Osteopaths and physiotherapists ask us for a treatment table that one therapist can set during a session without help.
We want to add one to our range and expect to sell about 300 a year.

1. It takes patients up to 180 kg, and raises, holds and lowers them with the top level.
2. The padded surface goes down to 580 mm or lower and up to 800 mm or higher.
3. The therapist changes the height by foot, from either long side. There is no mains supply or battery.
4. The level surface is at least 1,650 mm long, and at least 550 mm wide under the trunk.
5. The head section tilts at least 30 degrees down and 30 degrees up and locks at any angle. It carries 450 N, and one hand releases it with at most 30 N.
6. A patient lying face down breathes freely and rests the forearms below the face. Each forearm support takes 200 N, drops at least 80 mm and moves out at least 70 mm. Lying face up, the patient has an unbroken surface under the head.
7. Extra width at the shoulders is there when wanted (250 N a side) and out of the therapist's way otherwise.
8. In use the table stands firm on an uneven floor. One foot movement makes it ready to roll. One person then moves it, empty, through an 850 mm doorway and over 8 mm door strips.
9. It doesn't tip when a 180 kg patient sits on either end.
10. It weighs no more than 90 kg.
11. It is used indoors and wiped with disinfectant after every patient.
12. It is a mid-priced product: cost matters, but a shaky table won't sell.
13. We are a medical furniture maker with joinery, sewing, metalwork, machining and finishing. Our suppliers cover castings, plastic mouldings, extrusions, foam, plating, springs, electric drives, hydraulics and standard hardware.

# The design

**Where the patient's weight goes**

The rated patient weighs 1,770 N. Lying down is the mild case. Sitting on an end is the hard one, for strength and for tipping. The moving top adds about 500 N of its own (an estimate).

**Lifting a level top by foot**

A single telescopic column is the first candidate. At the brief's limits it needs 220 mm of travel. Under a 580 mm surface, with pad and frame taken off, its guides then overlap by only about 210 mm. A patient on the end of a 1,650 mm top applies 1,770 x 0.825 = 1,460 Nm, so each guide face takes 7 kN. That calls for precise, costly slides, and any wear shows as rocking.

I choose two pairs of swinging arms, which form a parallelogram with base and top. It needs only plain pivots, and the top stays level by geometry. Arms 475 mm long, swinging from level to 47 degrees above, give 347 mm of lift. The price is that the top moves about 150 mm toward the foot end as it rises.

A bought hydraulic foot-pump unit drives the lift. It is self-locking, rated at 10 kN, and worked by a rocker pedal on each long side: one end pumps, the other lowers. The ram pushes levers under the head-end arms, 130 mm from their pivot. At the bottom its moment arm is 129 mm, so the force is (1,770 + 500) x 475 / 129 = 8.4 kN. With the pin at 100 mm it would need 11 kN, too much for the unit. The stroke is 101 mm.

A full lift takes an estimated eighteen strokes, or 44 J each with the rated patient. Over 132 mm of pedal travel that is about 330 N at the foot before losses.

**A patient on the foot end**

The top hangs on pivots 630 mm apart, and the foot end reaches 740 mm beyond the nearer one. A patient on that end puts 1,770 x 1,370 / 630 = 3.8 kN on the foot-end arms, more than twice his weight. Two tie bars carry this to the driven levers, 9.1 kN together. Each is 20 x 8 mm between its eyes and runs 4 mm below the line of its pins, so it sees 29 MPa of pull and 34 of bending.

Each arm is 60 x 30 x 3 tube in S355. Where the pivot passes through, the patient causes about 160 MPa. A plate closes the heel, where the lever's back wall pulls; I estimate a 240 MPa peak at that knee, still to be tested. The pivots are 20 mm C45 axles in acetal bushes 25 mm long. The worst bush carries about 5.4 kN, or 11 MPa.

The head-end pivot lies beyond the ends of the top rails. Its hangers therefore lean 25 degrees, which brings their cross member 4 mm inside the rail ends, where it can be welded all round.

**Feet to stand on, wheels to roll on**

Braked castors alone would let the table creep and rock. Two wheels at one end would mean lifting half of 90 kg, about 440 N, by hand. So the table stands on four screw feet, and a pedal pushes four 50 mm castors down.

At the head end, 8 mm soles in S355 carry the feet 100 mm beyond the legs, against tipping. With the rated patient on that end each foot takes about 1,320 N, which bends its sole with 145 MPa. The soles lie far below the lowered armrests, and caps cover the studs.

The castors sit on a chassis that hangs on 25 mm cranks and links. These go 23 degrees past bottom centre, where the table's weight holds them against a stop. The feet rise 10 mm. Lifting the table takes at most 873 N x 21.5 mm = 19 Nm, or about 170 N square to the 110 mm pedal, plus friction and the return spring. The pedal still stands almost upright when the wheels touch the floor, so the stroke starts as a sideways push and ends as a tread.

**A head section that locks anywhere**

A ratchet is cheaper but locks in steps. A rigid-locking gas strut holds at any point of its 86 mm stroke. With 450 N pressed square on the middle of the raised pad, it takes 450 x 247 / 60 = 1.9 kN, or about 2.2 kN with the section's own weight. Its two lugs are welded under the cross member and up its front wall, so that the load doesn't bend one 2 mm wall alone. The release handle has a leverage of about 4 on the strut's pin.

The head pad has a 190 x 126 mm breathing hole, which narrows to 166 x 102 mm at the board. A padded plug rests on that step and closes the hole.

**Forearms against floor**

Each forearm pad slides 108 mm down a bar that slopes 48 degrees to the head pad, and 80 mm outward on a second bar. Hand knobs clamp both. The drop is 108 x sin 48° = 80 mm, with nothing to spare. At 30 degrees it would take a 160 mm slide, which would bring the pad 36 mm nearer to the floor.

With table, head section and forearm pad all fully down, the gap to the floor is about 130 mm. ISO 13854 asks for 120, to spare a foot. This sets two stops. Lift arms that went 4 degrees below level would leave 97 mm, and a head section that went 37 degrees down instead of 33 would leave 104.

**Shoulder rests that can't be knocked down**

Each side rest lies on two catches, behind 3 mm lips. To fold it, the therapist lifts it 10 degrees and pushes it 22 mm toward the foot end against a spring. It then hangs at 90 degrees, and the table is 721 mm wide.

**Making 300 a year**

This volume pays for welding jigs but not for press tools.

- Frames: stock tube, sawn, jig-drilled, MIG-welded and powder-coated. Cuts are straight or mitred, except the end members, which are coped to the legs.
- Lugs, cranks and brackets: laser-cut, mostly from 3 and 5 mm steel, some then bent. Tie bars and trays are deburred before coating: paint is thin on sharp edges, and hands wipe the trays.
- Armrest bars: chromed, with 1 mm of play in their tubes for coating and weld distortion.
- Pads: routed 12 mm plywood, moulded foam and stretch vinyl cloth.

Pump unit, gas strut, castors, feet, knobs, plugs, caps and fasteners are bought.

**Order of assembly**

1. Weld and coat the frames, then press in the bushes.
2. Fit feet, castor shaft and castor chassis to the base.
3. Mount the pump, then both lift frames, the ram pin and the tie bars.
4. Hang the top frame, then fit head frame and strut.
5. Fit the side rests.
6. Sew the hole's lining and the flap between the pads to the empty covers, and the planned label against sitting to the end of the head cover. Upholster both pads and screw them on together.
7. Fit the plug and the armrests.

**Check against the brief**

1. 180 kg: 8.4 kN calculated on a 10 kN unit; load test to come. Level top: met.
2. Height: met, 551 to 898 mm for 580 to 800.
3. Foot operation from both sides, no supply: met.
4. Surface: met, 1,825 x 620 mm for 1,650 x 550.
5. Tilt: met, 33 degrees down and 33 up for 30 each, locking anywhere. Release (about 20 N estimated) and the 450 N load: to be tested.
6. Breathing hole: met, though the strut and its lugs lie below its middle line. The plug fills it but stands 3 mm proud of the pad, so comfort under the head is to be tested. Outward travel: met, 80 mm for 70. Drop: 80.3 mm for 80, but half a degree less slope leaves 79.6, so the slide must grow. The 200 N load: to be tested.
7. Side rests: folded, they hang 50 mm outside the body pad. Whether that is out of the way or needs hinges further in is to be tested, like the 250 N.
8. Uneven floor: the feet level out 10 mm. Ready to roll: met with the feet screwed in, by one pedal stroke. Doorway: met, 721 mm for 850. Strips: missed. The feet, screwed in, clear them by 2 mm; whether one person can push 50 mm wheels over them is to be tested. But each foot turns down up to 10 mm for an uneven floor, which uses up that clearance. For 10 + 8 mm the castor gear must lift 20 mm; its cranks and pedal force have to be worked out.
9. Tipping: met at the foot end, not at the head end. Head section and armrests draw the table's centre of gravity an estimated 100 mm toward the head. The foot end then holds about 245 kg at full height. With feet right below the legs, a patient at the head end's tip would turn the table over at 89 x 553 / 427 = 115 kg. With the feet 100 mm further out it takes 89 x 653 / 327 = 178 kg, so they must go further still. The head section is also made for 450 N, not 1,770. A label against sitting there isn't in the model yet, and the buyer must be asked whether it is acceptable.
10. Mass: not shown, about 89 kg calculated for 90. The stiff arms, armrest bars and trays are heavy, and with 18 mm pad boards the table would weigh 93.9 kg. Boards of 12 mm save 1.2 m² x 6 mm x 650 kg/m³ = 4.7 kg, which leaves 89.2 kg. Their strength is to be tested. Only 0.8 kg is left for the changes of points 6, 8 and 9 and for tube tolerances, so more weight must come out and the first table must be weighed.
11. Vinyl, powder coat and chrome wipe clean; resistance to the disinfectant is to be tested.
12. Price: not costed. Shake: the sway at full height has to be worked out, then tested.

Other weak spots:

- The 130 mm floor gap is only 10 mm more than a foot needs. The bars have play, so this gap must be measured with 200 N on each forearm pad. A width bar that twists 3 degrees under load would lower the pad's end by 340 x sin 3° = 18 mm, to 112, so closer guides have to be worked out.
- The armrests twist 3 to 4 degrees while their knobs are loose.
- The castor gear is meant for the empty table. With the wheels down and 180 kg on the foot end, the inside corners of its drop plates probably yield slightly. The new gear needs stronger ones, and a warning to keep patients off a table on wheels: it tips at about 100 kg on the head end.

The model that follows doesn't yet have the castor gear with 20 mm of lift, the head-end feet further out or the longer armrest slide, and this holds up its release.

design.py (build123d, millimetres) builds the pieces and their assembly, and ends with product, the parts list, where each made piece names the folder of its shop programs. Its other words: bodies: what moves as one, the first standing still; joins: how the copies of a body hold; joints: a tree, each at 0 in the pose drawn; stops: copies that meet at the end of a range; loops: pins that close a linkage; followers: pushed along until they touch; springs: their two ends; order: each copy with the way it comes from, and how far; show: about six seconds of the product at work; slings: cloth or cord fast to two bodies; carries: the load of its use; yearly: how many are made in a year; spec: the ratings, loads, sizes and flows of such a product. Part 1 of 3:

FILE: design.py
"""Hydraulic two-section treatment table with four armrests. The head end is +x; "near" is the -y side."""
from itertools import accumulate
from math import atan2, cos, degrees, dist, radians, sin, tan

from build123d import *


SIDES = (-1, 1)
sind, cosd, tand = (lambda a, f=f: f(radians(a)) for f in (sin, cos, tan))

# Stock sections: width, height, wall, corner radius
RAIL_TUBE, POST_TUBE, END_TUBE = (30, 60, 2, 4), (30, 50, 2, 4), (30, 70, 2, 4)
PUMP_TUBE, RAM_TUBE, LEVER_TUBE, CASTOR_TUBE = (60, 20, 3, 5), (50, 30, 3, 5), (30, 50, 3, 5), (15, 25, 2, 2.5)
ARM_TUBE, CROSS_TUBE, CARRIER_TUBE = (30, 60, 3, 5), (60, 30, 2, 4), (25, 15, 2, 2.5)
HEAD_TUBE, BAR_TUBE = (25, 25, 2, 3), (20, 20, 2, 2.5)
SLIDE_TUBE = (25, 25, 2, 3)  # drawn tube with no seam inside; its play on the armrests' bars allows for the raw bore and for welding
BOSS_BAR, WIDTH_BAR = (20, 20, 0, 0), (20, 20, 0, 1)
CLEVIS = (40, 40, 5)  # channel: width, legs, wall
THIN, PLATE = 3, 5  # sheet thicknesses; the thin sheet is bent to a radius of one thickness
M6, M8, M10 = 6.6, 8.4, 10.5  # clearance holes
PIN_HOLE, RAM_HOLE = 6.2, 12.2  # for screws that work as pins
SHOULDER_OVER, SHIM = 0.25, 1  # an ISO 7379 shoulder is this much over its length; nylon washers
PIN_WASHER = {6: (6.4, 17, 3), 10: (10.5, 25, 4)}  # DIN 7349: it seats on that shoulder and spans the thread's relief
NUT_PILOT = 10.5  # the hole for a weld nut DIN 929 M8
SCREW_ACCESS, NUT_ACCESS = 12, 18  # in a tube's far wall, so that an M6 clamps the near one only
TIGHT, STRETCH = 0.08, 0.97  # interference of press fits; size of rubber that grips

# Base
FOOT_X, FOOT_Y, FOOT_D, FOOT_H = 653, 283, 80, 11
FOOT_STUD, SOLE_T = 25, 8
TOE, TOE_R = 100, 20  # the head-end feet stand this far beyond their legs; radius of the sole round them
LEG_D, LEG_WALL, LEG_H, LEAN, SPLAY = 65, 2, 161, 17, 18
LEG_Z, END_H = FOOT_H + SOLE_T, 122  # LEG_H and END_H run up the leaning end frame
SOLE_TURN = degrees(atan2(tand(SPLAY), sind(LEAN)))  # the way that a leg slopes, in plan
COPE_Y = FOOT_Y - END_H * tand(SPLAY)
VENT_Y, VENT_Z, VENT_D = 192, 14, 12
RAIL_Y, RAIL_Z, DRAIN = 160, 127, (386, -15)
RAIL_IN, RAIL_OUT = RAIL_Y - RAIL_TUBE[0] / 2, RAIL_Y + RAIL_TUBE[0] / 2
RAIL_TOP, RAIL_UNDER = RAIL_Z + RAIL_TUBE[1] / 2, RAIL_Z - RAIL_TUBE[1] / 2
RAIL_END = FOOT_X - (RAIL_Z - LEG_Z) * tand(LEAN) - END_TUBE[0] / 2 / cosd(LEAN)
POST_X, POST_TOP = (-480, 150), 302

# Lift: two parallel frames, tied below the rails
PIVOT_Z, ARM, ARM_Y, OVERHANG = 275, 475, 105, 32
LIFT = (0, 47)  # arm angles at the ends of the ram's stroke; any lower, a lowered armrest could trap a foot
TIP_X = [x + ARM for x in POST_X]
ARM_IN, ARM_OUT = ARM_Y - ARM_TUBE[0] / 2, ARM_Y + ARM_TUBE[0] / 2
LEVER, LEVER_LEAN, RAM_R, BEAM_R, TIE_R = 230, 12, 130, 163, 205
PIVOT_D, PIVOT_WALL, PIVOT_HALF = 42, 3, RAIL_IN - 3.8
AXLE_D, AXLE_HOLE, AXLE_THREAD, AXLE_WASHER = 20, 20.5, 22, 1.5
BUSH_D, BUSH_L, BUSH_FLANGE = 36.5, 25, 3
TIE_T, TIE_EYE, LIFT_PIN = 8, 14, (12, 40)
TIE_Y = ARM_IN - SHIM - 0.5 - TIE_T / 2
CLEVIS_L, CLEVIS_PIN = 40, 22

# Foot-pump actuator: shaft 18 h9 x 160, bosses 38 x 110, rod 22 with a 12.2 hole
PUMP_X, PUMP_Z, PUMP_BEAM_Z = -200, 174, 130
PUMP_SHAFT, PUMP_BOSS, PUMP_SHOULDER, PUMP_BOSS_Y, PUMP_PIN_Y = 18, 38, 43, 55, 67.5
BRACKET_Y, BRACKET_W, BRACKET_OUT, BRACKET_EYE, BRACKET_BOLT = 43.5, 76, 84, 27, (18, 64)
BRACKET_HOLE, BRACKET_R, BRACKET_H = 9, 7.5, PUMP_Z - PUMP_BEAM_Z - PUMP_TUBE[1] / 2
BEAM_SLEEVE_D, BEAM_SLEEVE_L = 13, PUMP_TUBE[1]
HUB_D, HUB_L, HUB_Y, STEM_D, STEM_Y = 27, 68, 56, 20, 84
ROCKER_D, ROCKER_R, ROCKER_Y, ROCKER_GRIP = 18, 27, 243, 76
PUMP_ARM, LOWER_ARM = (230, 5), (103, 143)  # length, angle
PUMP_SWING = (-8, 33)

# Castor chassis: it hangs on four cranks, which go past centre as the wheels come down
SHAFT_X, LINK_X, SHAFT_Z, CRANK, CRANK_UP, CRANK_OVER = 575, -566, 125, 25, 72, 23
SHAFT_D, SHAFT_WALL, SHAFT_HALF, SHAFT_PIN_Y, SHAFT_SOCKET = 20, 3, RAIL_IN - 0.8, 115, 50
LINK_Y, LUG_Y, PIN_D, PIN_EYE, PIN_GROOVE, STUD_D = 137.5, 131.5, 10, 10.5, 8, 16
PIN_X, PIN_Z = [x - CRANK * sind(CRANK_UP) for x in (LINK_X, SHAFT_X)], SHAFT_Z - CRANK * cosd(CRANK_UP)
PIN_GRIP, LINK_PLAY, CLIP_T, PIN_TIP = 11.7, 0.4, 1, 2.5
LUG_HEEL, LUG_DEPTH = 12, 12  # a carrier lug's lower corner: outboard of its pin, below the carrier
CASTOR_OUT, CASTOR_Y, CASTOR_D, CASTOR_H, TRAIL, BOSS_L = 31, 147, 50, 59, 18, 18
CASTOR_X = [PIN_X[0] - CASTOR_OUT, PIN_X[1] + CASTOR_OUT]
CARRIER_UNDER = RAIL_UNDER - CARRIER_TUBE[1]
CASTOR_TURNS = (55, 45, 75, 80)
SPINE_Z, SPINE_END, SPINE_BOLT, DROP_T = 36.5, 4, 16, 10
DROP_HEEL, DROP_CHEEK, DROP_TONGUE = 22, 12, 70  # a drop plate's reach outward, up the carrier's side and into the spine
SPRING_X, HOOK_D, HOOK_H, HOOK_WIRE = -55, 4, 12, 2
KICK_D, KICK_R, KICK_IN, KICK_Y, KICK_L, KICK_GRIP, KICK_ANGLE = 14, 21, 100, 200, 110, 73, 95
STOP_R, STOP_DEPTH, KICK_DIP = 45, 12, KICK_ANGLE + CRANK_UP + CRANK_OVER - 180

# Top frame
TOP_Y, TOP_Z, TOP_ENDS = 245, 475, (-556, 580)  # TOP_Z: underside of the pads
TOP_IN, TOP_OUT, CROSS_UNDER = TOP_Y - POST_TUBE[0] / 2, TOP_Y + POST_TUBE[0] / 2, TOP_Z - CROSS_TUBE[1]
HANGER, HANGER_LEAN = CROSS_UNDER - PIVOT_Z, 25  # so far that the head-end cross member lies within the rails and is welded all round
CROSS_X = (-500, TIP_X[0], TIP_X[1] - HANGER * tand(HANGER_LEAN))
BODY_SCREW_Y, SPARE_Y = 202, (-118, -88)

# Head section, measured from its hinge: x along the pad, z = 0 at the pad's underside
HINGE_X, HINGE_Y, HINGE_EYE, HINGE_GAP, HEAD_DROP, HEAD_SWING = 600, 130, 11, 1.5, 33, 66
SOCKET_X, SOCKET_HALF, FRONT_X, HEAD_SCREW_X = 55, 190, 435, (120, 370)
HEAD_MID = -HEAD_TUBE[1] / 2
HINGE_AT, HINGE_BACK = (HINGE_X, 0, TOP_Z + HEAD_MID), CROSS_X[2] + CROSS_TUBE[0] / 2 - HINGE_X
ANCHOR, ANCHOR_GAP, TRUNNION_D, LUG_GAP, STRUT_PIN = (595, 382), 14, 20, 25, 3  # STRUT_PIN: the release pin's stroke
STRUT_HEEL, STRUT_CHEEK = 25, 12  # a strut lug's reach behind the cross member's middle, and in front of its wall
RELEASE_HUB, RELEASE_W, RELEASE_L, FINGER_L, RELEASE_SWING = 14, 20, 72, 36, 8.3
RELEASE = (FRONT_X + HEAD_MID + RELEASE_HUB / 2, -52)
TRUNNION = (FRONT_X + HEAD_MID - PLATE - STRUT_PIN - TRUNNION_D / 2, -33)  # it stops the lever's finger
HANDLE_D, HANDLE_L, HANDLE_CHAMFER = 10, 125, 1

# Head armrests: each slides out on a width bar and down a height bar, between stop screws
BAR_Y, BAR_L, BAR_SLOPE, GUIDE_FROM, GUIDE_L, KNOB_AT = 203, 245, 48, 33, 85, 70
ARM_SLIDE, ARM_SPREAD, STOP_HEAD = 108, 80, 7
STOP_SCREWS = (GUIDE_FROM - STOP_HEAD / 2, GUIDE_FROM + GUIDE_L + ARM_SLIDE + STOP_HEAD / 2)
WIDTH_FROM, WIDTH_STOP_Y, WIDTH_THREAD, WIDTH_KNOB_Y = 3, 11, 12, 105  # the bar's inner end never passes its knob
SLOT_W, SLOT_L, SLOT_Y = STOP_HEAD + 3, ARM_SPREAD + STOP_HEAD + 0.2, WIDTH_STOP_Y + ARM_SPREAD / 2  # for the width stop
PLAY = (SLIDE_TUBE[1] - 2 * SLIDE_TUBE[2] - BAR_TUBE[1]) / 2  # each knob holds its bar against the far wall
TRAY_X, TRAY_Y, TRAY_LIP, TRAY_SCREWS = (44, 335), (BAR_Y + PLAY + SLIDE_TUBE[0] / 2, 305), 17, [(75, 267), (300, 267)]
TRAY_KEEL = (134, -108, 8)  # the deepest corner of the tray's web

# Side rests: each arm lies behind the lip of a catch. Lifted and pushed toward the foot end, the rest folds;
# raised again, it is snapped over the lips by a spring
REST_X, REST_PIN_Y, REST_PIN_Z, REST_ARM = (280, 480), 279, 455, 156
REST_BAR, REST_EYE, REST_BLEND = (15, 15), 12, 6  # an arm's thickness and height; radii of its eye and of the blend into it
HINGE_W, HINGE_Z, HINGE_EAR, HINGE_BOLTS = 63.5, (-24, 17), 47, (-23, 23)  # inside width, extent about the pin, ears
HINGE_CORNER, HINGE_BOLT_Z = 5, 6
CATCH_Y, CATCH_SEAT, CATCH_W, CATCH_LIP, CATCH_STOP = 22, 17, 21, 3, 40
REST_LIFT, REST_SLIDE, SPACER = 10, CATCH_W + 1, (12, 1.5)
REST_HALF, REST_ROOM, CATCH_BACK = REST_BAR[1] / 2, HINGE_W - REST_BAR[0], TOP_OUT + THIN - REST_PIN_Y
REST_HINGE_X = [x - REST_ROOM / 2 for x in REST_X]
REST_Z = REST_PIN_Z + REST_HALF

# Pads: corners (x, y, radius), height, and how far the rounded edge reaches in along x and y
BOARD, UPRIGHT, SKIN, WRAP, T_NUT_D = 12, 8, 1, 20, 7.5
STAPLE_PITCH = 100  # every fourth staple is drawn
BODY_PAD = ([(-745, -310, 280), (586, -310, 25), (586, 310, 25), (-745, 310, 280)], 76, (95, 100))
HEAD_PAD = ([(14, -217, 25), (480, -217, 125), (480, 217, 125), (14, 217, 25)], 76, (44, 55))
ARM_PAD = ([(15, 219, 25), (440, 219, 25), (415, 325, 65), (15, 325, 35)], 80, (55, 46))
REST_PAD = ([(175, -76, 60), (586, -76, 60), (586, 76, 60), (175, 76, 60)], 74, (105, 66))
REST_Y, REST_NUT_Y = 395, 30
FACE_X, FACE_L, FACE_W, FACE_R, FACE_LEDGE = 340, 190, 126, 8, 12
PLUG_PAD = ([(x * (FACE_L / 2 - 0.2), y * (FACE_W / 2 - 0.2), 62) for x, y in ((-1, -1), (1, -1), (1, 1), (-1, 1))], 66, (14, 14))
FACE_LIP, SEAM, FLAP_W = HEAD_PAD[1] + 1 - FACE_R, 6, 384
FACE_SEAM = 5  # how far outside the breathing hole its lining is sewn to the cover
FLAP_Z = SKIN + SEAM - HEAD_MID
FLAP_R = HEAD_PAD[0][0][0] + FLAP_Z * tand(HEAD_DROP / 2)
BODY_NUTS = [(x, s * BODY_SCREW_Y) for x in CROSS_X for s in SIDES]
HEAD_NUTS = [(x, s * HINGE_Y) for x in HEAD_SCREW_X for s in SIDES]
REST_NUTS = [(x, s * REST_NUT_Y) for x in REST_X for s in SIDES]

# Places
UP, ACROSS = Rot(0, -90, 0), Rot(0, 0, 90)  # a piece's length along z, along y
FLIP = Rot(180, 0, 0)
OUT = {s: Rot(-90 * s, 0, 0) for s in SIDES}  # z toward that side
ENDS = (Rot(0, 0, 180), Rot(0, 0, 0))  # foot end, head end
TRESTLE = Pos(FOOT_X, 0, LEG_Z) * Rot(0, -LEAN, 0)
LEG_TOP = {s: TRESTLE * Pos(0, s * (FOOT_Y - LEG_H * tand(SPLAY)), LEG_H) for s in SIDES}
LEG_AT = {s: TRESTLE * Pos(0, s * FOOT_Y, 0) * Rot(s * SPLAY, 0, 0) * UP for s in SIDES}
LEVERS = [Pos(x, 0, PIVOT_Z) * Rot(0, 90 + LEVER_LEAN, 0) for x in POST_X]
HANGERS = [Pos(x, 0, PIVOT_Z) * Rot(0, 90 - a, 0) for x, a in zip(TIP_X, (0, HANGER_LEAN))]
HEAD = Pos(HINGE_AT) * Rot(0, HEAD_DROP, 0) * Pos(0, 0, -HEAD_MID)
BAR_AT = Pos(SOCKET_X + WIDTH_BAR[0] / 2, 0, HEAD_MID) * Rot(0, BAR_SLOPE, 0)
BARS = {s: HEAD * Pos(0, s * BAR_Y, 0) * BAR_AT for s in SIDES}


def at(place, x=0, y=0, z=0):
    return tuple((place * Pos(x, y, z)).position)


def aim(a, b):
    """The place at a whose x points to b, in the upright plane."""
    return Pos(a) * Rot(0, -degrees(atan2(b[2] - a[2], b[0] - a[0])), 0)


def ram_pin(lift):
    return at(LEVERS[1] * Rot(0, -lift, 0), RAM_R)


def strut_head(swing):
    return at(Pos(HINGE_AT) * Rot(0, HEAD_DROP - swing, 0), TRUNNION[0], 0, TRUNNION[1] - HEAD_MID)


TRAY_WEB = [(TRAY_X[0], -2 * THIN), (TRAY_X[0], -TRAY_LIP), TRAY_KEEL, (TRAY_X[1], -TRAY_LIP), (TRAY_X[1], -2 * THIN)]
TRAY_KNOB = (*at(BAR_AT, KNOB_AT)[::2], NUT_PILOT)
PUMP_AT, ANCHOR_AT = (PUMP_X, 0, PUMP_Z), (ANCHOR[0], 0, ANCHOR[1])
RAM_IN, RAM_NOW, RAM_OUT = (dist(PUMP_AT, ram_pin(a)) for a in (LIFT[0], 0, LIFT[1]))
STRUT_IN, STRUT_OUT = (dist(ANCHOR_AT, strut_head(a)) for a in (0, HEAD_SWING))
PUMP, STRUT = aim(PUMP_AT, ram_pin(0)), aim(ANCHOR_AT, strut_head(0))
SPRING_EYES = (Pos(SPRING_X, 0, SPINE_Z + CASTOR_TUBE[1] / 2), Pos(PUMP_X, 0, PUMP_BEAM_Z - PUMP_TUBE[1] / 2) * Rot(0, 180, 0))
HOOKS = [at(eye, z=HOOK_H) for eye in SPRING_EYES]
SPRING_ENDS = [at(aim(a, b), (HOOK_D - HOOK_WIRE) / 2) for a, b in (HOOKS, HOOKS[::-1])]
CASTOR_SPRING = dict(wire=HOOK_WIRE, outer=20, fitted=dist(*SPRING_ENDS))
REST_SPRING = dict(wire=1.2, outer=11.5, fitted=REST_ROOM)


# ---- Features that many pieces share

def stock(section, start, end, mitres=(0, 0)):
    """Box tube or square bar along x; a mitre leans that end's top toward +x."""
    w, h, wall, r = section
    with BuildPart() as p:
        with BuildSketch(Plane.YZ.offset(start - h)):
            RectangleRounded(w, h, r) if r else Rectangle(w, h)
            if wall:
                RectangleRounded(w - 2 * wall, h - 2 * wall, r - wall, mode=Mode.SUBTRACT)
        extrude(amount=end - start + 2 * h)
        for x, mitre, keep in zip((start, end), mitres, (Keep.TOP, Keep.BOTTOM)):
            split(bisect_by=Plane((x, 0, 0), z_dir=(cosd(mitre), 0, -sind(mitre))), keep=keep)
    return p.part


def round_stock(d, start, end, bore=0):
    """Round bar or tube along x."""
    with BuildPart() as p:
        with BuildSketch(Plane.YZ.offset(start)):
            Circle(d / 2)
            if bore:
                Circle(bore / 2, mode=Mode.SUBTRACT)
        extrude(amount=end - start)
    return p.part


def drill(d, points, axis="y", depth=200):
    """Holes along y or z, reaching depth / 2 to each side of the points."""
    with Locations(*points):
        Cylinder(d / 2, depth, rotation=(90 if axis == "y" else 0, 0, 0), mode=Mode.SUBTRACT)


def outline(corners):
    """A face from corners (x, y) or (x, y, radius)."""
    with BuildSketch() as s:
        with BuildLine():
            Polyline(*[c[:2] for c in corners], close=True)
        make_face()
        for x, y, *r in corners:
            if r:
                fillet(s.vertices().sort_by_distance((x, y, 0))[0], r[0])
    face = s.face()
    return face if face.normal_at().Z > 0 else -face


def eye_lug(a, b, centre, r):
    """A face from the edge a-b, which runs anticlockwise round it, out to a round eye."""
    def touch(p, way):
        v = Vector(p) - Vector(centre)
        return Vector(centre) + v.normalized().rotate(Axis.Z, way * degrees(atan2((v.length ** 2 - r * r) ** 0.5, r))) * r
    with BuildSketch() as s:
        with BuildLine():
            side = Line(b, touch(b, 1))
            TangentArc(side @ 1, touch(a, -1), tangent=side % 1)
            Polyline(touch(a, -1), a, b)
        make_face()
    return s.face()


def plate(face, thickness, holes=()):
    """A flat piece, upright and centred on y = 0, with holes (x, z, d)."""
    with BuildPart() as p:
        with BuildSketch(Plane.XZ):
            add(face)
            for x, z, d in holes:
                with Locations((x, z)):
                    Circle(d / 2, mode=Mode.SUBTRACT)
        extrude(amount=thickness / 2, both=True)
    return p.part


def turned(profile):
    """A piece turned about z from its half section (r, z)."""
    with BuildPart() as p:
        with BuildSketch(Plane.XZ):
            add(outline(profile))
        revolve(axis=Axis.Z)
    return p.part


def bent_rod(d, radius, points):
    with BuildPart() as p:
        with BuildLine() as path:
            a = Vector(points[0])
            for b, c in zip(map(Vector, points[1:]), map(Vector, points[2:])):
                u, v = (b - a).normalized(), (c - b).normalized()
                back = radius * tand(u.get_angle(v) / 2)
                Line(a, b - u * back)
                TangentArc(b - u * back, a := b + v * back, tangent=u)
            Line(a, points[-1])
        with BuildSketch(Plane(points[0], z_dir=Vector(points[1]) - Vector(points[0]))):
            Circle(d / 2)
        sweep(path=path.wire())
    return p.part


# ---- Base

def make_rail(side):
    with BuildPart() as p:
        add(stock(RAIL_TUBE, -RAIL_END, RAIL_END, (LEAN, -LEAN)))
        inside = -side * RAIL_TUBE[0] / 2
        drill(KICK_D + 0.5, [(SHAFT_X, 0, SHAFT_Z - RAIL_Z)])  # castor pedal
        drill(8, [(DRAIN[0], inside, DRAIN[1])], depth=10)
    return p.part


def end_member_blank():
    return stock(END_TUBE, 28 - COPE_Y, COPE_Y - 28, (SPLAY, -SPLAY))


def make_end_member():
    with BuildPart() as p:
        add(end_member_blank())
        with Locations(*[Pos(s * COPE_Y, 0, 0) * Rot(0, -s * SPLAY, 0) for s in SIDES]):
            Cylinder(LEG_D / 2, LEG_H, mode=Mode.SUBTRACT)  # coped to the legs
        drill(VENT_D, [(s * VENT_Y, END_TUBE[0] / 2, VENT_Z) for s in SIDES], depth=10)
    return p.part


def make_leg(side):
    own = LEG_AT[side].inverse()
    with BuildPart() as p:
        add(round_stock(LEG_D, -LEG_D, LEG_H + LEG_D, LEG_D - 2 * LEG_WALL))
        split(bisect_by=Plane(own * Pos(0, 0, LEG_Z)), keep=Keep.TOP)
        split(bisect_by=Plane(own * LEG_TOP[side]), keep=Keep.BOTTOM)
    return p.part


def make_leg_cap():
    with BuildPart() as p:
        with BuildSketch():
            SlotOverall(round(LEG_D / cosd(SPLAY)), LEG_D, rotation=90)
        extrude(amount=THIN)
    return p.part


def make_sole():
    with BuildPart() as p:
        with BuildSketch():
            SlotOverall(round(LEG_D / cosd(LEAN) / cosd(SPLAY)), LEG_D)
            Circle(5, mode=Mode.SUBTRACT)  # M10, for the levelling foot
        extrude(amount=SOLE_T)
    return p.part


def make_head_sole():
    """It carries its foot beyond the leg, so that the head end doesn't tip."""
    tongue = eye_lug((0, LEG_D / 2), (0, -LEG_D / 2), (TOE, 0), TOE_R)
    with BuildPart() as p:
        with BuildSketch():
            Circle(LEG_D / 2 + 5)
            add(tongue)
            Circle(4, mode=Mode.SUBTRACT)  # vents the leg
            with Locations((TOE, 0)):
                Circle(5, mode=Mode.SUBTRACT)  # M10, for the levelling foot
        extrude(amount=SOLE_T)
    return p.part


def make_post():
    with BuildPart() as p:
        add(stock(POST_TUBE, RAIL_TOP - PIVOT_Z, POST_TOP - PIVOT_Z))
        drill(AXLE_HOLE, [(0, 0, 0)])
    return p.part

def make_pump_beam():
    with BuildPart() as p:
        add(stock(PUMP_TUBE, -RAIL_IN, RAIL_IN))
        for d, face in ((BRACKET_HOLE, 1), (BEAM_SLEEVE_D + 0.25, -1)):
            drill(d, [(s * BRACKET_BOLT[1], e * BRACKET_BOLT[0], face * PUMP_TUBE[1] / 2) for s in SIDES for e in SIDES], "z", 2 * PUMP_TUBE[2])
    return p.part


def make_beam_sleeve():
    return round_stock(BEAM_SLEEVE_D, 0, BEAM_SLEEVE_L, BRACKET_HOLE)


def bracket_ear():
    return eye_lug((-BRACKET_W / 2, PLATE + BRACKET_R), (BRACKET_W / 2, PLATE + BRACKET_R), (0, BRACKET_H), BRACKET_EYE)


def make_pump_bracket():
    with BuildPart() as p:
        with BuildSketch(Plane.YZ):
            add(outline([(BRACKET_Y, 0, PLATE + BRACKET_R), (BRACKET_OUT, 0), (BRACKET_OUT, PLATE), (BRACKET_Y + PLATE, PLATE, BRACKET_R),
                         (BRACKET_Y + PLATE, 3 * PLATE), (BRACKET_Y, 3 * PLATE)]))
        extrude(amount=BRACKET_W / 2, both=True)
        split(bisect_by=Plane.XY.offset(PLATE + BRACKET_R), keep=Keep.BOTTOM)
        add(Pos(0, BRACKET_Y + PLATE / 2, 0) * plate(bracket_ear(), PLATE, [(0, BRACKET_H, PUMP_BOSS + 0.5)]))
        drill(BRACKET_HOLE, [(e * BRACKET_BOLT[0], BRACKET_BOLT[1], 0) for e in SIDES], "z")
    return p.part


# ---- Lift

def make_lift_arm():
    with BuildPart() as p:
        add(stock(ARM_TUBE, -OVERHANG, ARM + OVERHANG))
        drill(PIVOT_D + 0.25, [(0, 0, 0), (ARM, 0, 0)])
    return p.part

def make_heel_plate():
    """It closes the arm's heel, and takes the pull of the lever's back wall."""
    return plate(RectangleRounded(*ARM_TUBE[:2], ARM_TUBE[3]), PLATE)


def make_lever():
    with BuildPart() as p:
        add(stock(LEVER_TUBE, ARM_TUBE[1] / 2 / cosd(LEVER_LEAN), LEVER, (-LEVER_LEAN, 0)))
        drill(LIFT_PIN[0] + 0.3, [(TIE_R, 0, 0)])
    return p.part


def make_pivot_tube():
    with BuildPart() as p:
        add(round_stock(PIVOT_D, -PIVOT_HALF, PIVOT_HALF, PIVOT_D - 2 * PIVOT_WALL))
        with Locations(*[Pos(s * PIVOT_HALF, 0, 0) * Rot(0, 90 * s, 0) for s in SIDES]):
            Hole(BUSH_D / 2, BUSH_L + 1)
    return p.part


def bush_profile():
    r, bore, flange = (BUSH_D + TIGHT) / 2, AXLE_D / 2 + 0.125, PIVOT_D / 2
    return [(bore, BUSH_FLANGE), (flange, BUSH_FLANGE), (flange, 0), (r, 0), (r, 1 - BUSH_L), (r - 1, -BUSH_L), (bore, -BUSH_L)]


def make_bush():
    return turned(bush_profile())


def make_axle():
    with BuildPart() as p:
        add(round_stock(AXLE_D, -RAIL_OUT, RAIL_OUT))
        for s in SIDES:
            with Locations(Pos(s * RAIL_OUT, 0, 0) * Rot(0, 90 * s, 0)):
                Hole(5, AXLE_THREAD)  # M10
                Hole(4.25, AXLE_THREAD + 5)
    return p.part


def make_ram_beam():
    return stock(RAM_TUBE, -ARM_IN, ARM_IN)


def make_ram_clevis():
    w, h, wall = CLEVIS
    with BuildPart() as p:
        with BuildSketch(Plane.YZ):
            Rectangle(w, h, align=(Align.CENTER, Align.MIN))
            with Locations((0, wall)):
                Rectangle(w - 2 * wall, h, align=(Align.CENTER, Align.MIN), mode=Mode.SUBTRACT)
        extrude(amount=CLEVIS_L)
        drill(RAM_HOLE, [(BEAM_R - RAM_TUBE[1] / 2 - RAM_R, 0, CLEVIS_PIN)])
    return p.part


def make_tie_bar():
    span = POST_X[1] - POST_X[0]
    with BuildSketch() as s:
        with Locations((0, 0), (span, 0)):
            Circle(TIE_EYE)
        with Locations((0, -TIE_EYE)):
            Rectangle(span, 20, align=Align.MIN)
        fillet([v for v in s.vertices() if v.Y > 0], 6)
    return plate(s.sketch, TIE_T, [(x, 0, LIFT_PIN[0] + 0.5) for x in (0, span)])


# ---- Pump pedals

def hub_profile():
    bore, r = PUMP_SHAFT / 2 + 0.125, HUB_D / 2
    return [(bore, HUB_L), (r - 1, HUB_L), (r, HUB_L - 1), (r, 0), (bore, 0)]


def make_pedal_hub():
    with BuildPart() as p:
        add(turned(hub_profile()))
        r, floor = STEM_D / 2 + 0.125, STEM_Y - HUB_Y
        add(turned([(0, floor - r * tand(31)), (r, floor), (r, HUB_L), (0, HUB_L)]), mode=Mode.SUBTRACT)  # drilled for the stem
        drill(PIN_HOLE, [(0, 0, PUMP_PIN_Y - HUB_Y)])
    return p.part


def make_pedal_stem():
    return round_stock(STEM_D, STEM_Y, ROCKER_Y - ROCKER_D / 2)


def rocker_path(side):
    a, b = ((r * cosd(angle), r * sind(angle)) for r, angle in (LOWER_ARM, PUMP_ARM))
    return [(a[0], side * ROCKER_GRIP, a[1]), (a[0], 0, a[1]), (0, 0, 0), (b[0], 0, b[1]), (b[0], side * ROCKER_GRIP, b[1])]


def make_rocker(side):
    return bent_rod(ROCKER_D, ROCKER_R, rocker_path(side))


# ---- Castor gear

def make_castor_shaft():
    with BuildPart() as p:
        add(round_stock(SHAFT_D, -SHAFT_HALF, SHAFT_HALF, SHAFT_D - 2 * SHAFT_WALL))
        with Locations(*[Pos(s * SHAFT_HALF, 0, 0) * Rot(0, 90 * s, 0) for s in SIDES]):
            Hole(KICK_D / 2 + 0.125, SHAFT_SOCKET)
        drill(PIN_HOLE, [(s * SHAFT_PIN_Y, 0, 0) for s in SIDES], "z")
    return p.part


def make_crank(bore, eye):  # the link at the foot end has the same throw
    with BuildSketch() as s:
        with BuildLine():
            slope = degrees(atan2(eye - PIN_D, (CRANK ** 2 - (eye - PIN_D) ** 2) ** 0.5))
            big = CenterArc((0, 0), eye, 90 - slope, 180 + 2 * slope)
            small = CenterArc((CRANK, 0), PIN_D, slope - 90, 180 - 2 * slope)
            Line(big @ 1, small @ 0)
            Line(small @ 1, big @ 0)
        make_face()
    return plate(s.sketch, PLATE, [(0, 0, bore), (CRANK, 0, PIN_EYE)])


def make_castor_crank():
    return make_crank(SHAFT_D + 0.2, 15.5)


def make_castor_link():
    return make_crank(PIN_EYE, PIN_D + 1)


def pin_end(grip):
    """The end of a pin along -z, with the groove for an E-clip DIN 6799 - 8."""
    r, root, z = PIN_D / 2, PIN_GROOVE / 2, -grip - CLIP_T - 0.05
    return [(0, z - PIN_TIP), (r - 0.5, z - PIN_TIP), (r, z - PIN_TIP + 0.5), (r, z), (root, z), (root, -grip), (r, -grip), (r, 0)]


def pin_profile():
    return pin_end(PIN_GRIP) + [(7, 0), (7, 2), (0, 2)]


def stud_profile():
    shoulder = RAIL_IN - LINK_Y - PLATE / 2 - LINK_PLAY
    return pin_end(PLATE + 2 * LINK_PLAY) + [(STUD_D / 2, 0), (STUD_D / 2, shoulder), (0, shoulder)]


def make_link_pin():
    return turned(pin_profile())


def make_link_stud():
    return turned(stud_profile())


def kick_path():
    return [(0, KICK_IN, 0), (0, KICK_Y, 0), (0, KICK_Y, KICK_L), (0, KICK_Y + KICK_GRIP, KICK_L)]


def make_castor_pedal():
    with BuildPart() as p:
        add(bent_rod(KICK_D, KICK_R, kick_path()))
        drill(PIN_HOLE, [(0, SHAFT_PIN_Y, 0)], "z")
    return p.part


def make_pedal_stop():
    """It is welded round the rail's lower corner."""
    top = SHAFT_Z - (STOP_R + PLATE / 2) * tand(KICK_DIP) - KICK_D / 2 / cosd(KICK_DIP) - RAIL_UNDER
    back, tip = RAIL_TUBE[3] - RAIL_TUBE[0], KICK_Y - RAIL_OUT + 10
    return plate(outline([(back, 0), (0, 0), (0, top), (tip, top, 2), (tip, 0, 4), (0, -STOP_DEPTH, 10), (back, -STOP_DEPTH, 4)]), PLATE)


def make_castor_carrier():
    return stock(CARRIER_TUBE, -RAIL_Y, RAIL_Y)


def make_carrier_lug():
    """A full plate, welded up the carrier's side and across its underside; the end member leaves no room on top."""
    w, h, _, r = CARRIER_TUBE
    edge, tip, under = CASTOR_OUT - w / 2, CASTOR_OUT + w / 2 - r, CARRIER_UNDER - PIN_Z
    heel, toe = (LUG_HEEL, under - LUG_DEPTH), (edge, under + h)
    with BuildSketch() as s:
        add(eye_lug(heel, toe, (0, 0), PIN_D))
        add(outline([heel, (tip, under - LUG_DEPTH, 4), (tip, under), (edge, under, r), toe]))
    return plate(s.sketch, PLATE, [(0, 0, PIN_EYE)])


def make_castor_boss():
    with BuildPart() as p:
        add(stock(BOSS_BAR, 0, BOSS_L))
        Cylinder(5, 2 * BOSS_L, rotation=(0, 90, 0), mode=Mode.SUBTRACT)  # M10
    return p.part


def make_drop_plate():
    """It keeps the carrier from turning: welded across its underside and up its outer side, with a tongue in the spine."""
    w, _, _, r = CARRIER_TUBE
    top, tongue = CARRIER_UNDER - SPINE_Z, CASTOR_TUBE[1] / 2 - CASTOR_TUBE[2] - 0.3
    cheek = [(DROP_HEEL, top + DROP_CHEEK, 4), (w / 2, top + DROP_CHEEK), (w / 2, top, r)]
    face = outline([(-DROP_TONGUE, -tongue, 2), (DROP_HEEL, -tongue, 10), *cheek, (-11, top), (3, tongue, 5), (-DROP_TONGUE, tongue, 2)])
    return plate(face, DROP_T, [(-SPINE_BOLT, 0, M8)])


def make_spine():
    with BuildPart() as p:
        add(stock(CASTOR_TUBE, CASTOR_X[0] + SPINE_END, CASTOR_X[1] - SPINE_END))
        drill(M8, [(CASTOR_X[0] + SPINE_BOLT, 0, 0), (CASTOR_X[1] - SPINE_BOLT, 0, 0)])
    return p.part


def make_spring_eye():
    return plate(eye_lug((6, 0), (24, 0), (0, HOOK_H), 5), THIN, [(0, HOOK_H, HOOK_D)])


def make_spring(wire, outer, fitted):
    return turned([(outer / 2 - wire, 0), (outer / 2, 0), (outer / 2, fitted), (outer / 2 - wire, fitted)])


# ---- Top frame

def make_top_rail(side):
    z = REST_PIN_Z + HINGE_BOLT_Z - TOP_Z + POST_TUBE[1] / 2
    with BuildPart() as p:
        add(stock(POST_TUBE, *TOP_ENDS))
        for d, face in ((M6, side), (NUT_ACCESS, -side)):
            drill(d, [(x + dx, face * POST_TUBE[0] / 2, z) for x in REST_HINGE_X for dx in HINGE_BOLTS], depth=10)
    return p.part


def make_cross_member():
    with BuildPart() as p:
        add(stock(CROSS_TUBE, -TOP_IN, TOP_IN))
        for d, face in ((M6, 1), (SCREW_ACCESS, -1)):
            drill(d, [(s * BODY_SCREW_Y, 0, face * CROSS_TUBE[1] / 2) for s in SIDES], "z", 10)
    return p.part


def make_hanger(lean):
    with BuildPart() as p:
        add(stock(POST_TUBE, -HANGER / cosd(lean), OVERHANG, (lean, 0)))
        drill(AXLE_HOLE, [(0, 0, 0)])
    return p.part


def make_spare_lug():  # it carries nothing on this model
    return plate(eye_lug((18, 0), (-26, 0), (44, -85), 12), THIN, [(44, -85, 7), (30, -61, 12)])


def make_hinge_lug():
    return plate(eye_lug((HINGE_BACK, -HEAD_MID - 1), (HINGE_BACK, 1 - HEAD_MID - CROSS_TUBE[1]), (0, 0), HINGE_EYE), PLATE, [(0, 0, M8)])


def make_strut_lug():
    """It is welded across the cross member's underside and up its front wall, and so keeps the tube square."""
    w, h, _, r = CROSS_TUBE
    x, z = CROSS_X[2] - ANCHOR[0], CROSS_UNDER - ANCHOR[1]
    front, top = x + w / 2 + STRUT_CHEEK, z + h - r
    with BuildSketch() as s:
        add(eye_lug((front, z), (x - STRUT_HEEL, z), (0, 0), HINGE_EYE))
        add(outline([(x, z), (front, z), (front, top, 8), (x, top)]))
        with Locations((x, z + h / 2)):
            RectangleRounded(w, h, r, mode=Mode.SUBTRACT)
    return plate(s.sketch, PLATE, [(0, 0, M8)])


# ---- Head frame and its release

def make_socket_tube():
    with BuildPart() as p:
        add(stock(SLIDE_TUBE, -SOCKET_HALF, SOCKET_HALF))
        drill(NUT_PILOT, [(s * WIDTH_KNOB_Y, 0, HEAD_MID) for s in SIDES], "z", 10)
        with BuildSketch(Plane.XZ):
            with Locations(*[(s * SLOT_Y, 0) for s in SIDES]):
                SlotOverall(SLOT_L, SLOT_W)
        extrude(amount=SLIDE_TUBE[0], mode=Mode.SUBTRACT)
    return p.part


def make_head_side():
    with BuildPart() as p:
        add(stock(HEAD_TUBE, SOCKET_X - HEAD_MID, FRONT_X + HEAD_MID))
        for d, face in ((M6, -1), (SCREW_ACCESS, 1)):
            drill(d, [(x, 0, face * HEAD_MID) for x in HEAD_SCREW_X], "z", 10)
    return p.part


def make_head_front():
    return stock(HEAD_TUBE, HEAD_MID - HINGE_Y, HINGE_Y - HEAD_MID)


def make_head_lug():
    end = SOCKET_X + HEAD_MID
    return plate(eye_lug((end, -HINGE_EYE), (end, HINGE_EYE), (0, 0), HINGE_EYE), PLATE, [(0, 0, M8)])


def make_release_lug():
    back, under, (x, z) = FRONT_X + HEAD_MID, -HEAD_TUBE[1], TRUNNION
    face = outline([(x - 17, z + 18, 10), (x - 17, z - 14, 12), (RELEASE[0] + 12, RELEASE[1] - 14, 10), (RELEASE[0] + 15, under), (back, under), (back, z + 18)])
    return plate(face, PLATE, [(x, z, TRUNNION_D + 0.5), (*RELEASE, M8)])


def make_trunnion():
    half = LUG_GAP + 1
    with BuildPart() as p:
        add(round_stock(TRUNNION_D, -half, half))
        drill(10, [(0, 0, 0)])  # M10 x 1, the rod thread of a locking gas strut
    return p.part


def make_release_lever():
    r = RELEASE_HUB / 2
    with BuildPart() as p:
        with BuildSketch(Plane.XZ):
            add(outline([(-r - PLATE, FINGER_L), (-r - PLATE, -r - PLATE, r + PLATE), (RELEASE_L, -r - PLATE), (RELEASE_L, -r), (-r, -r, r), (-r, FINGER_L)]))
        extrude(amount=RELEASE_W / 2, both=True)
    return p.part


def make_release_hub():
    return round_stock(RELEASE_HUB, 0.6 - LUG_GAP / 2, LUG_GAP / 2 - 0.6, M8)


def make_release_handle():
    with BuildPart() as p:
        add(round_stock(HANDLE_D, -HANDLE_L / 2, HANDLE_L / 2))
        chamfer(p.edges().filter_by(GeomType.CIRCLE), HANDLE_CHAMFER)
    return p.part


# ---- Head armrests and side rests

def make_width_bar():
    with BuildPart() as p:
        add(stock(WIDTH_BAR, WIDTH_FROM, BAR_Y + BAR_TUBE[0] / 2))
        with Locations((WIDTH_STOP_Y, 0, WIDTH_BAR[1] / 2)):
            Hole(2, WIDTH_THREAD)  # M4
            Hole(1.65, WIDTH_THREAD + 3)
    return p.part


def make_height_bar():
    with BuildPart() as p:
        add(stock(BAR_TUBE, 0, BAR_L, (-BAR_SLOPE, 0)))
        split(bisect_by=Plane(BAR_AT.inverse() * Pos(0, 0, -1)), keep=Keep.BOTTOM)  # the mitre's top corner clears the head pad
        drill(4, [(x, 0, 0) for x in STOP_SCREWS], "z")  # M4 through both walls
    return p.part


def make_guide():
    with BuildPart() as p:
        add(stock(SLIDE_TUBE, GUIDE_FROM, GUIDE_FROM + GUIDE_L))
        drill(NUT_PILOT, [(KNOB_AT, 0, SLIDE_TUBE[1] / 2)], "z", 10)
    return p.part


def make_tray(side):
    """A channel under the pad: a low lip outside, and inside a deep web that is welded to the guide."""
    (x0, x1), (y0, y1), t = TRAY_X, TRAY_Y, THIN
    with BuildPart() as p:
        with BuildSketch(Plane.YZ.offset(x0)):
            add(outline([(y0, 0, 2 * t), (y0, -TRAY_LIP), (y0 + t, -TRAY_LIP), (y0 + t, -t, t), (y1 - t, -t, t), (y1 - t, -TRAY_LIP), (y1, -TRAY_LIP), (y1, 0, 2 * t)]))
        extrude(amount=x1 - x0)
        add(Pos(0, y0 + t / 2, 0) * plate(outline(TRAY_WEB), t, [TRAY_KNOB]))
        drill(M6, [(x, y, 0) for x, y in TRAY_SCREWS], "z")
    return p.part if side > 0 else mirror(p.part, Plane.XZ)


def make_rest_hinge():
    half, back, (z0, z1) = HINGE_W / 2, TOP_OUT - REST_PIN_Y, HINGE_Z
    tip = back + HINGE_EAR
    with BuildPart() as p:
        with BuildSketch(Plane.XY.offset(z0)):
            add(outline([(-half - THIN, tip), (-half - THIN, back, 2 * THIN), (half + THIN, back, 2 * THIN), (half + THIN, tip),
                         (half, tip), (half, back + THIN, THIN), (-half, back + THIN, THIN), (-half, tip)]))
        extrude(amount=z1 - z0)
        fillet(p.edges().filter_by(Axis.X).group_by(Axis.Y)[-1], HINGE_CORNER)
        drill(M6, [(x, back, HINGE_BOLT_Z) for x in HINGE_BOLTS], depth=10)
        with BuildSketch(Plane.YZ):
            Circle(M8 / 2)
        extrude(amount=HINGE_W, both=True, mode=Mode.SUBTRACT)
    return p.part


def catch_floor():
    """The floor of a catch, from the hinge's back to the bend; its wide part stops the hanging arm."""
    front = CATCH_Y - THIN
    return [(-CATCH_W, front), (-CATCH_W, -REST_HALF), (-CATCH_STOP, -REST_HALF), (-CATCH_STOP, CATCH_BACK), (0, CATCH_BACK, THIN + 1), (0, front)]

def make_catch(side):
    """An angle on the hinge's ear: the level arm lies on its seat, and the folding arm rides along its edge."""
    y0, y1, z0, top, t = CATCH_Y - THIN, CATCH_Y + THIN, HINGE_Z[0], CATCH_LIP - REST_HALF, THIN
    with BuildPart() as p:
        with BuildSketch(Plane.YZ):
            add(outline([(y0 - t, z0), (y1, z0, 2 * t), (y1, top), (CATCH_Y, top), (CATCH_Y, z0 + t, t), (y0 - t, z0 + t)]))
        extrude(amount=-CATCH_W)
        extrude(Pos(0, 0, z0) * outline(catch_floor()), t)
        with Locations((0, CATCH_Y, -REST_HALF)):
            Box(CATCH_SEAT, t, CATCH_LIP, align=(Align.MAX, Align.MIN, Align.MIN), mode=Mode.SUBTRACT)
    return p.part if side > 0 else mirror(p.part, Plane.XZ)


def make_rest_spacer():
    return round_stock(SPACER[0], 0, REST_ROOM - REST_SLIDE, SPACER[0] - 2 * SPACER[1])


def make_rest_arm():
    with BuildPart() as p:
        with BuildSketch(Plane.XZ) as s:
            Circle(REST_EYE)
            Rectangle(REST_ARM, REST_BAR[1], align=(Align.MIN, Align.CENTER))
            fillet(s.vertices().filter_by_position(Axis.X, 0, REST_EYE), REST_BLEND)
        extrude(amount=REST_BAR[0] / 2, both=True)
        drill(M8, [(0, 0, 0)])
        drill(M6, [(REST_Y + s * REST_NUT_Y - REST_PIN_Y, 0, 0) for s in SIDES], "z")
    return p.part


# ---- Pads: a board, foam, and a cover that is turned under the board

def arm_pad(side):
    return [(x, side * y, r) for x, y, r in ARM_PAD[0]], *ARM_PAD[1:]


def arm_nuts(side):
    return [(x, side * y) for x, y in TRAY_SCREWS]


def plan(pad, inset=0):
    face = outline(pad[0])
    return Face(face.outer_wire().offset_2d(-inset)) if inset else face


def face_hole(grow=0):
    with BuildSketch() as s:
        with Locations((FACE_X, 0)):
            SlotOverall(FACE_L + 2 * grow, FACE_W + 2 * grow)
    return s.face()


def bare(pad, wrap, breathing):
    """The part of the underside that the cover leaves open."""
    return (plan(pad, wrap) - face_hole(wrap - FACE_LEDGE)).face() if breathing else plan(pad, wrap)

def face_room(inset):
    """The room in the breathing hole, inset below its lining: a ledge, upright sides and a round lip."""
    with BuildPart() as p:
        extrude(face_hole(inset - FACE_LEDGE), FACE_LIP, (0, 0, 1))
        extrude(Pos(0, 0, FACE_LIP) * face_hole(inset), FACE_LIP - BOARD - SKIN + inset, (0, 0, -1))
        loft([Pos(0, 0, FACE_LIP + (FACE_R - inset) * sind(a)) * face_hole(FACE_R - (FACE_R - inset) * cosd(a)) for a in range(0, 81, 20)])
    return p.part


def cushion(pad, inset, bottom):
    """The pad's shape from bottom upward, inset below its skin: upright sides, then a quarter ellipse to the flat top."""
    corners, height, reach = pad
    box = plan(pad).bounding_box()
    mid, half = box.center(), box.size / 2
    shoulder = max(BOARD + UPRIGHT, height - 1.5 * reach[1])
    with BuildPart() as p:
        for angle in range(0, 91, 15):
            kx, ky = (1 - r * (1 - cosd(angle)) / h for r, h in zip(reach, half))
            ring = [(mid.X + (x - mid.X) * kx, mid.Y + (y - mid.Y) * ky, r * min(kx, ky)) for x, y, r in corners]
            with BuildSketch(Plane.XY.offset(shoulder + (height - inset - shoulder) * sind(angle))):
                add(plan([ring], round(inset * cosd(angle), 2)))
        loft()
        extrude(p.faces().sort_by(Axis.Z)[0], shoulder - bottom)
    return p.part


def make_board(pad, nuts=(), breathing=False):
    with BuildPart() as p:
        extrude(Pos(0, 0, SKIN) * plan(pad, SKIN), BOARD - SKIN, (0, 0, 1))
        extrude(bare(pad, WRAP + 1, breathing), SKIN, (0, 0, 1))  # the cover lies in the rebate round this
        if nuts:
            drill(T_NUT_D, [(x, y, 0) for x, y in nuts], "z")
        if breathing:
            extrude(face_hole(SKIN - FACE_LEDGE), BOARD, (0, 0, 1), mode=Mode.SUBTRACT)
    return p.part


def make_foam(pad, breathing=False):
    with BuildPart() as p:
        add(cushion(pad, SKIN, BOARD))
        if breathing:
            add(face_room(SKIN), mode=Mode.SUBTRACT)
    return p.part


def make_cover(pad, breathing=False):
    with BuildPart() as p:
        add(cushion(pad, 0, 0))
        fillet(p.edges().group_by(Axis.Z)[0], SKIN)
        add(cushion(pad, SKIN, SKIN), mode=Mode.SUBTRACT)
        extrude(plan(pad, WRAP), SKIN, (0, 0, 1), mode=Mode.SUBTRACT)
        if breathing:
            extrude(face_hole(FACE_SEAM), pad[1], (0, 0, 1), mode=Mode.SUBTRACT)
    return p.part


def make_face_sleeve():
    """It lines the breathing hole, and is turned under the board."""
    with BuildPart() as p:
        add(face_room(SKIN))
        extrude(face_hole(FACE_SEAM), HEAD_PAD[1], (0, 0, 1), mode=Mode.INTERSECT)
        extrude(face_hole(WRAP - FACE_LEDGE), SKIN, (0, 0, 1))
        add(face_room(0), mode=Mode.SUBTRACT)
    return p.part


def make_hinge_flap():
    """A loop of cloth between the ends of the body and head pads."""
    with BuildPart() as p:
        with BuildSketch(Plane.XZ):
            with BuildLine():
                loop = CenterArc((0, 0), FLAP_R - SKIN / 2, -HEAD_DROP, 180 + HEAD_DROP)
                Line(loop @ 0, loop @ 0 - loop % 0 * SEAM)
                Line(loop @ 1, loop @ 1 + loop % 1 * SEAM)
            trace(line_width=SKIN)
        extrude(amount=FLAP_W / 2, both=True)
    return p.part


def staple_row(face):
    """Places at even steps round a face's edge."""
    wire = face.outer_wire()
    count = round(wire.length / STAPLE_PITCH)
    return [Location(Plane(wire @ (k / count), x_dir=wire % (k / count), z_dir=(0, 0, 1))) for k in range(count)]


STAPLES = [staple_row(plan(pad, WRAP / 2)) for pad in (BODY_PAD, HEAD_PAD, arm_pad(-1), arm_pad(1), REST_PAD, REST_PAD, PLUG_PAD)]
STAPLES[1] += staple_row(face_hole(WRAP / 2 - FACE_LEDGE))


# ---- Bought parts

SMALL_PINS = {"Head pin": 12, "Anchor pin": 25, "Release pin": 35, "Rest pin": 70}  # shoulder screws, 8 across
HEX = {6: (10, 4, 5.2, 7), 8: (13, 5.3, 6.8, 9.2), 10: (16, 6.4, 8.4, 11.4)}  # flats; height of head, nut, lock nut


def hexagon(flats, height, bore=0):
    with BuildPart() as p:
        with BuildSketch():
            RegularPolygon(flats / 2, 6, major_radius=False)
            if bore:
                Circle(bore / 2, mode=Mode.SUBTRACT)
        extrude(amount=height)
    return p.part


def make_bolt(d, length):
    return hexagon(*HEX[d][:2]) + turned([(0, -length), (d / 2, -length), (d / 2, 0), (0, 0)])


def make_lock_nut(d):
    flats, _, nut, height = HEX[d]
    return hexagon(flats, nut, d) + turned([(d / 2, nut), (flats * 0.47, nut), (flats * 0.4, height), (d / 2, height)])


def make_socket_screw(d, length, head, key):
    """head: the half section of its head, from the rim up."""
    top = head[-1][1]
    return turned([(0, -length), (d / 2, -length), (d / 2, 0), *head, (0, top)]) - Pos(0, 0, top * 0.45) * hexagon(key, top)


def make_button_screw(length):
    return make_socket_screw(6, length, [(5.25, 0), (5.25, 0.5), (4.4, 1.9), (2.4, 3.3)], 4)


SHOULDER = {8: (6, 1, 11, 4.4, 2.5, 13, 5.5, 4), 12: (10, 1.5, 16, 7.7, 3.7, 18, 9, 6)}  # ISO 7379: thread, pitch, length; relief across, wide; head across, high, key


def make_shoulder_screw(d, length):
    size, _, reach, root, relief, head, top, key = SHOULDER[d]
    end = -length - SHOULDER_OVER
    tail = [(0, end - reach), (size / 2, end - reach), (size / 2, end - relief), (root / 2, end - relief), (root / 2, end)]
    return turned([*tail, (d / 2, end), (d / 2, 0), (head / 2, 0), (head / 2, top, 1), (0, top)]) - Pos(0, 0, top * 0.45) * hexagon(key, top)


def make_ring(bore, d, t):
    return turned([(bore / 2, 0), (d / 2, 0), (d / 2, t), (bore / 2, t)])


def make_e_clip():
    return make_ring(PIN_GROOVE, 16, CLIP_T) - Pos(8, 0, 0) * Box(16, 6.5, 4)


def make_cap(d):
    flats = HEX[d][0]
    r, h = flats * 0.58 + 1.2, flats * 0.9
    return turned([(0, 0), (r, 0), (r, h, r / 2), (0, h)]) - hexagon(flats - TIGHT, h * 0.85)


def make_round_cap(d, head):
    """For a round head of that diameter and height."""
    r, bore, h = d / 2 + 1.5, (d - TIGHT) / 2, head + 5
    return turned([(bore, 0), (r, 0), (r, h, r / 2), (0, h), (0, head + 1), (bore, head + 1)])


def make_foot():
    r, top = FOOT_D / 2, FOOT_H + FOOT_STUD
    return turned([(0, 0), (r - 0.5, 0, 1), (r, 5), (r - 2.5, FOOT_H, 1), (5, FOOT_H), (5, top), (0, top)])


def make_staple():
    half, leg, wire = 6.4, 10, 0.7
    inner = half - wire
    return plate(outline([(-half, leg), (-half, 0), (half, 0), (half, leg), (inner, leg), (inner, wire), (-inner, wire), (-inner, leg)]), 1)


def make_weld_nut():
    return hexagon(14, 6.5, 8) + Pos(0, 0, -0.9) * make_ring(8, NUT_PILOT - 0.1, 0.9)


def make_tube_plug(section):
    w, h, wall, r = section
    with BuildPart() as p:
        with BuildSketch(Plane.YZ):
            RectangleRounded(w, h, r)
        extrude(amount=2)
        with BuildSketch(Plane.YZ):
            RectangleRounded(w - 2 * wall + TIGHT, h - 2 * wall + TIGHT, r - wall + TIGHT / 2)
            Rectangle(w - 4 * wall, h - 4 * wall, mode=Mode.SUBTRACT)
        extrude(amount=-6)
    return p.part


def make_vent_plug():
    with BuildPart() as p:
        with BuildSketch():
            RectangleRounded(20, 20, 2)
        extrude(amount=2)
        r, wall = VENT_D / 2 - 0.05, END_TUBE[2]
        add(turned([(r - 1, 0), (r, 0), (r, -wall), (r + 0.4, -wall - 0.1), (r - 0.4, -7), (r - 1, -7)]))
        with Locations((0, 0, -4)):
            Box(2, 2 * VENT_D, 8, mode=Mode.SUBTRACT)  # slit between the barbed legs
    return p.part


def make_grip(d):
    r = d / 2
    return turned([(0, 0), (STRETCH * r, 0), (STRETCH * r, -50), (r + 2.5, -50, 1), (r + 2.5, 3, 3), (0, 3)])


def make_t_nut():
    return turned([(3, -9), (T_NUT_D / 2, -9), (T_NUT_D / 2, 0), (9.5, 0), (9.5, 1.2), (3, 1.2)])


def make_knob():
    """Its tip is the origin."""
    with BuildPart() as p:
        add(turned([(0, 0), (3.4, 0), (4, 0.6), (4, 30), (8, 30), (9, 55), (0, 55)]))
        with BuildSketch(Plane.XY.offset(55)):
            SlotOverall(46, 18)
        extrude(amount=11)
        fillet(p.edges().group_by(Axis.Z)[-1], 2)
    return p.part


def make_castor_stem():
    """The face that bears on the boss is the origin."""
    with BuildPart() as p:
        add(turned([(0, -29), (5, -29), (5, 15), (0, 15)]))
        add(Pos(0, 0, -6) * hexagon(13, 6))
    return p.part


WHEEL_Z = CASTOR_D / 2 - CASTOR_H


def make_castor_hood():
    with BuildPart() as p:
        with Locations((TRAIL, 0, WHEEL_Z)):
            Cylinder(CASTOR_D / 2 - 4, 19, rotation=(90, 0, 0))
            Cylinder(CASTOR_D / 2 + 2.5, 44, 150, rotation=(90, 0, 15), align=(Align.NONE, Align.NONE, Align.CENTER))
        add(turned([(0, -6), (9, -6), (9, -37), (0, -37)]))
        with Locations(*[(TRAIL, s * 20, WHEEL_Z) for s in SIDES]):
            Cylinder(CASTOR_D / 2 + 0.8, 21, rotation=(90, 0, 0), mode=Mode.SUBTRACT)
        drill(10.2, [(0, 0, 0)], "z", 59)
        drill(8.2, [(TRAIL, 0, WHEEL_Z)])
    return p.part


def make_castor_wheels():
    r = CASTOR_D / 2
    return turned([(0, -24), (r, -23, 3), (r, -10, 1), (4, -10), (4, 10), (r, 10, 1), (r, 23, 3), (0, 24)])


RAM_D, PUMP_L = 22, 278
RAM_L, RAM_RING = 210, (28, 10)  # at full height 63 of the ram stay in the pump; its stop ring: across, long
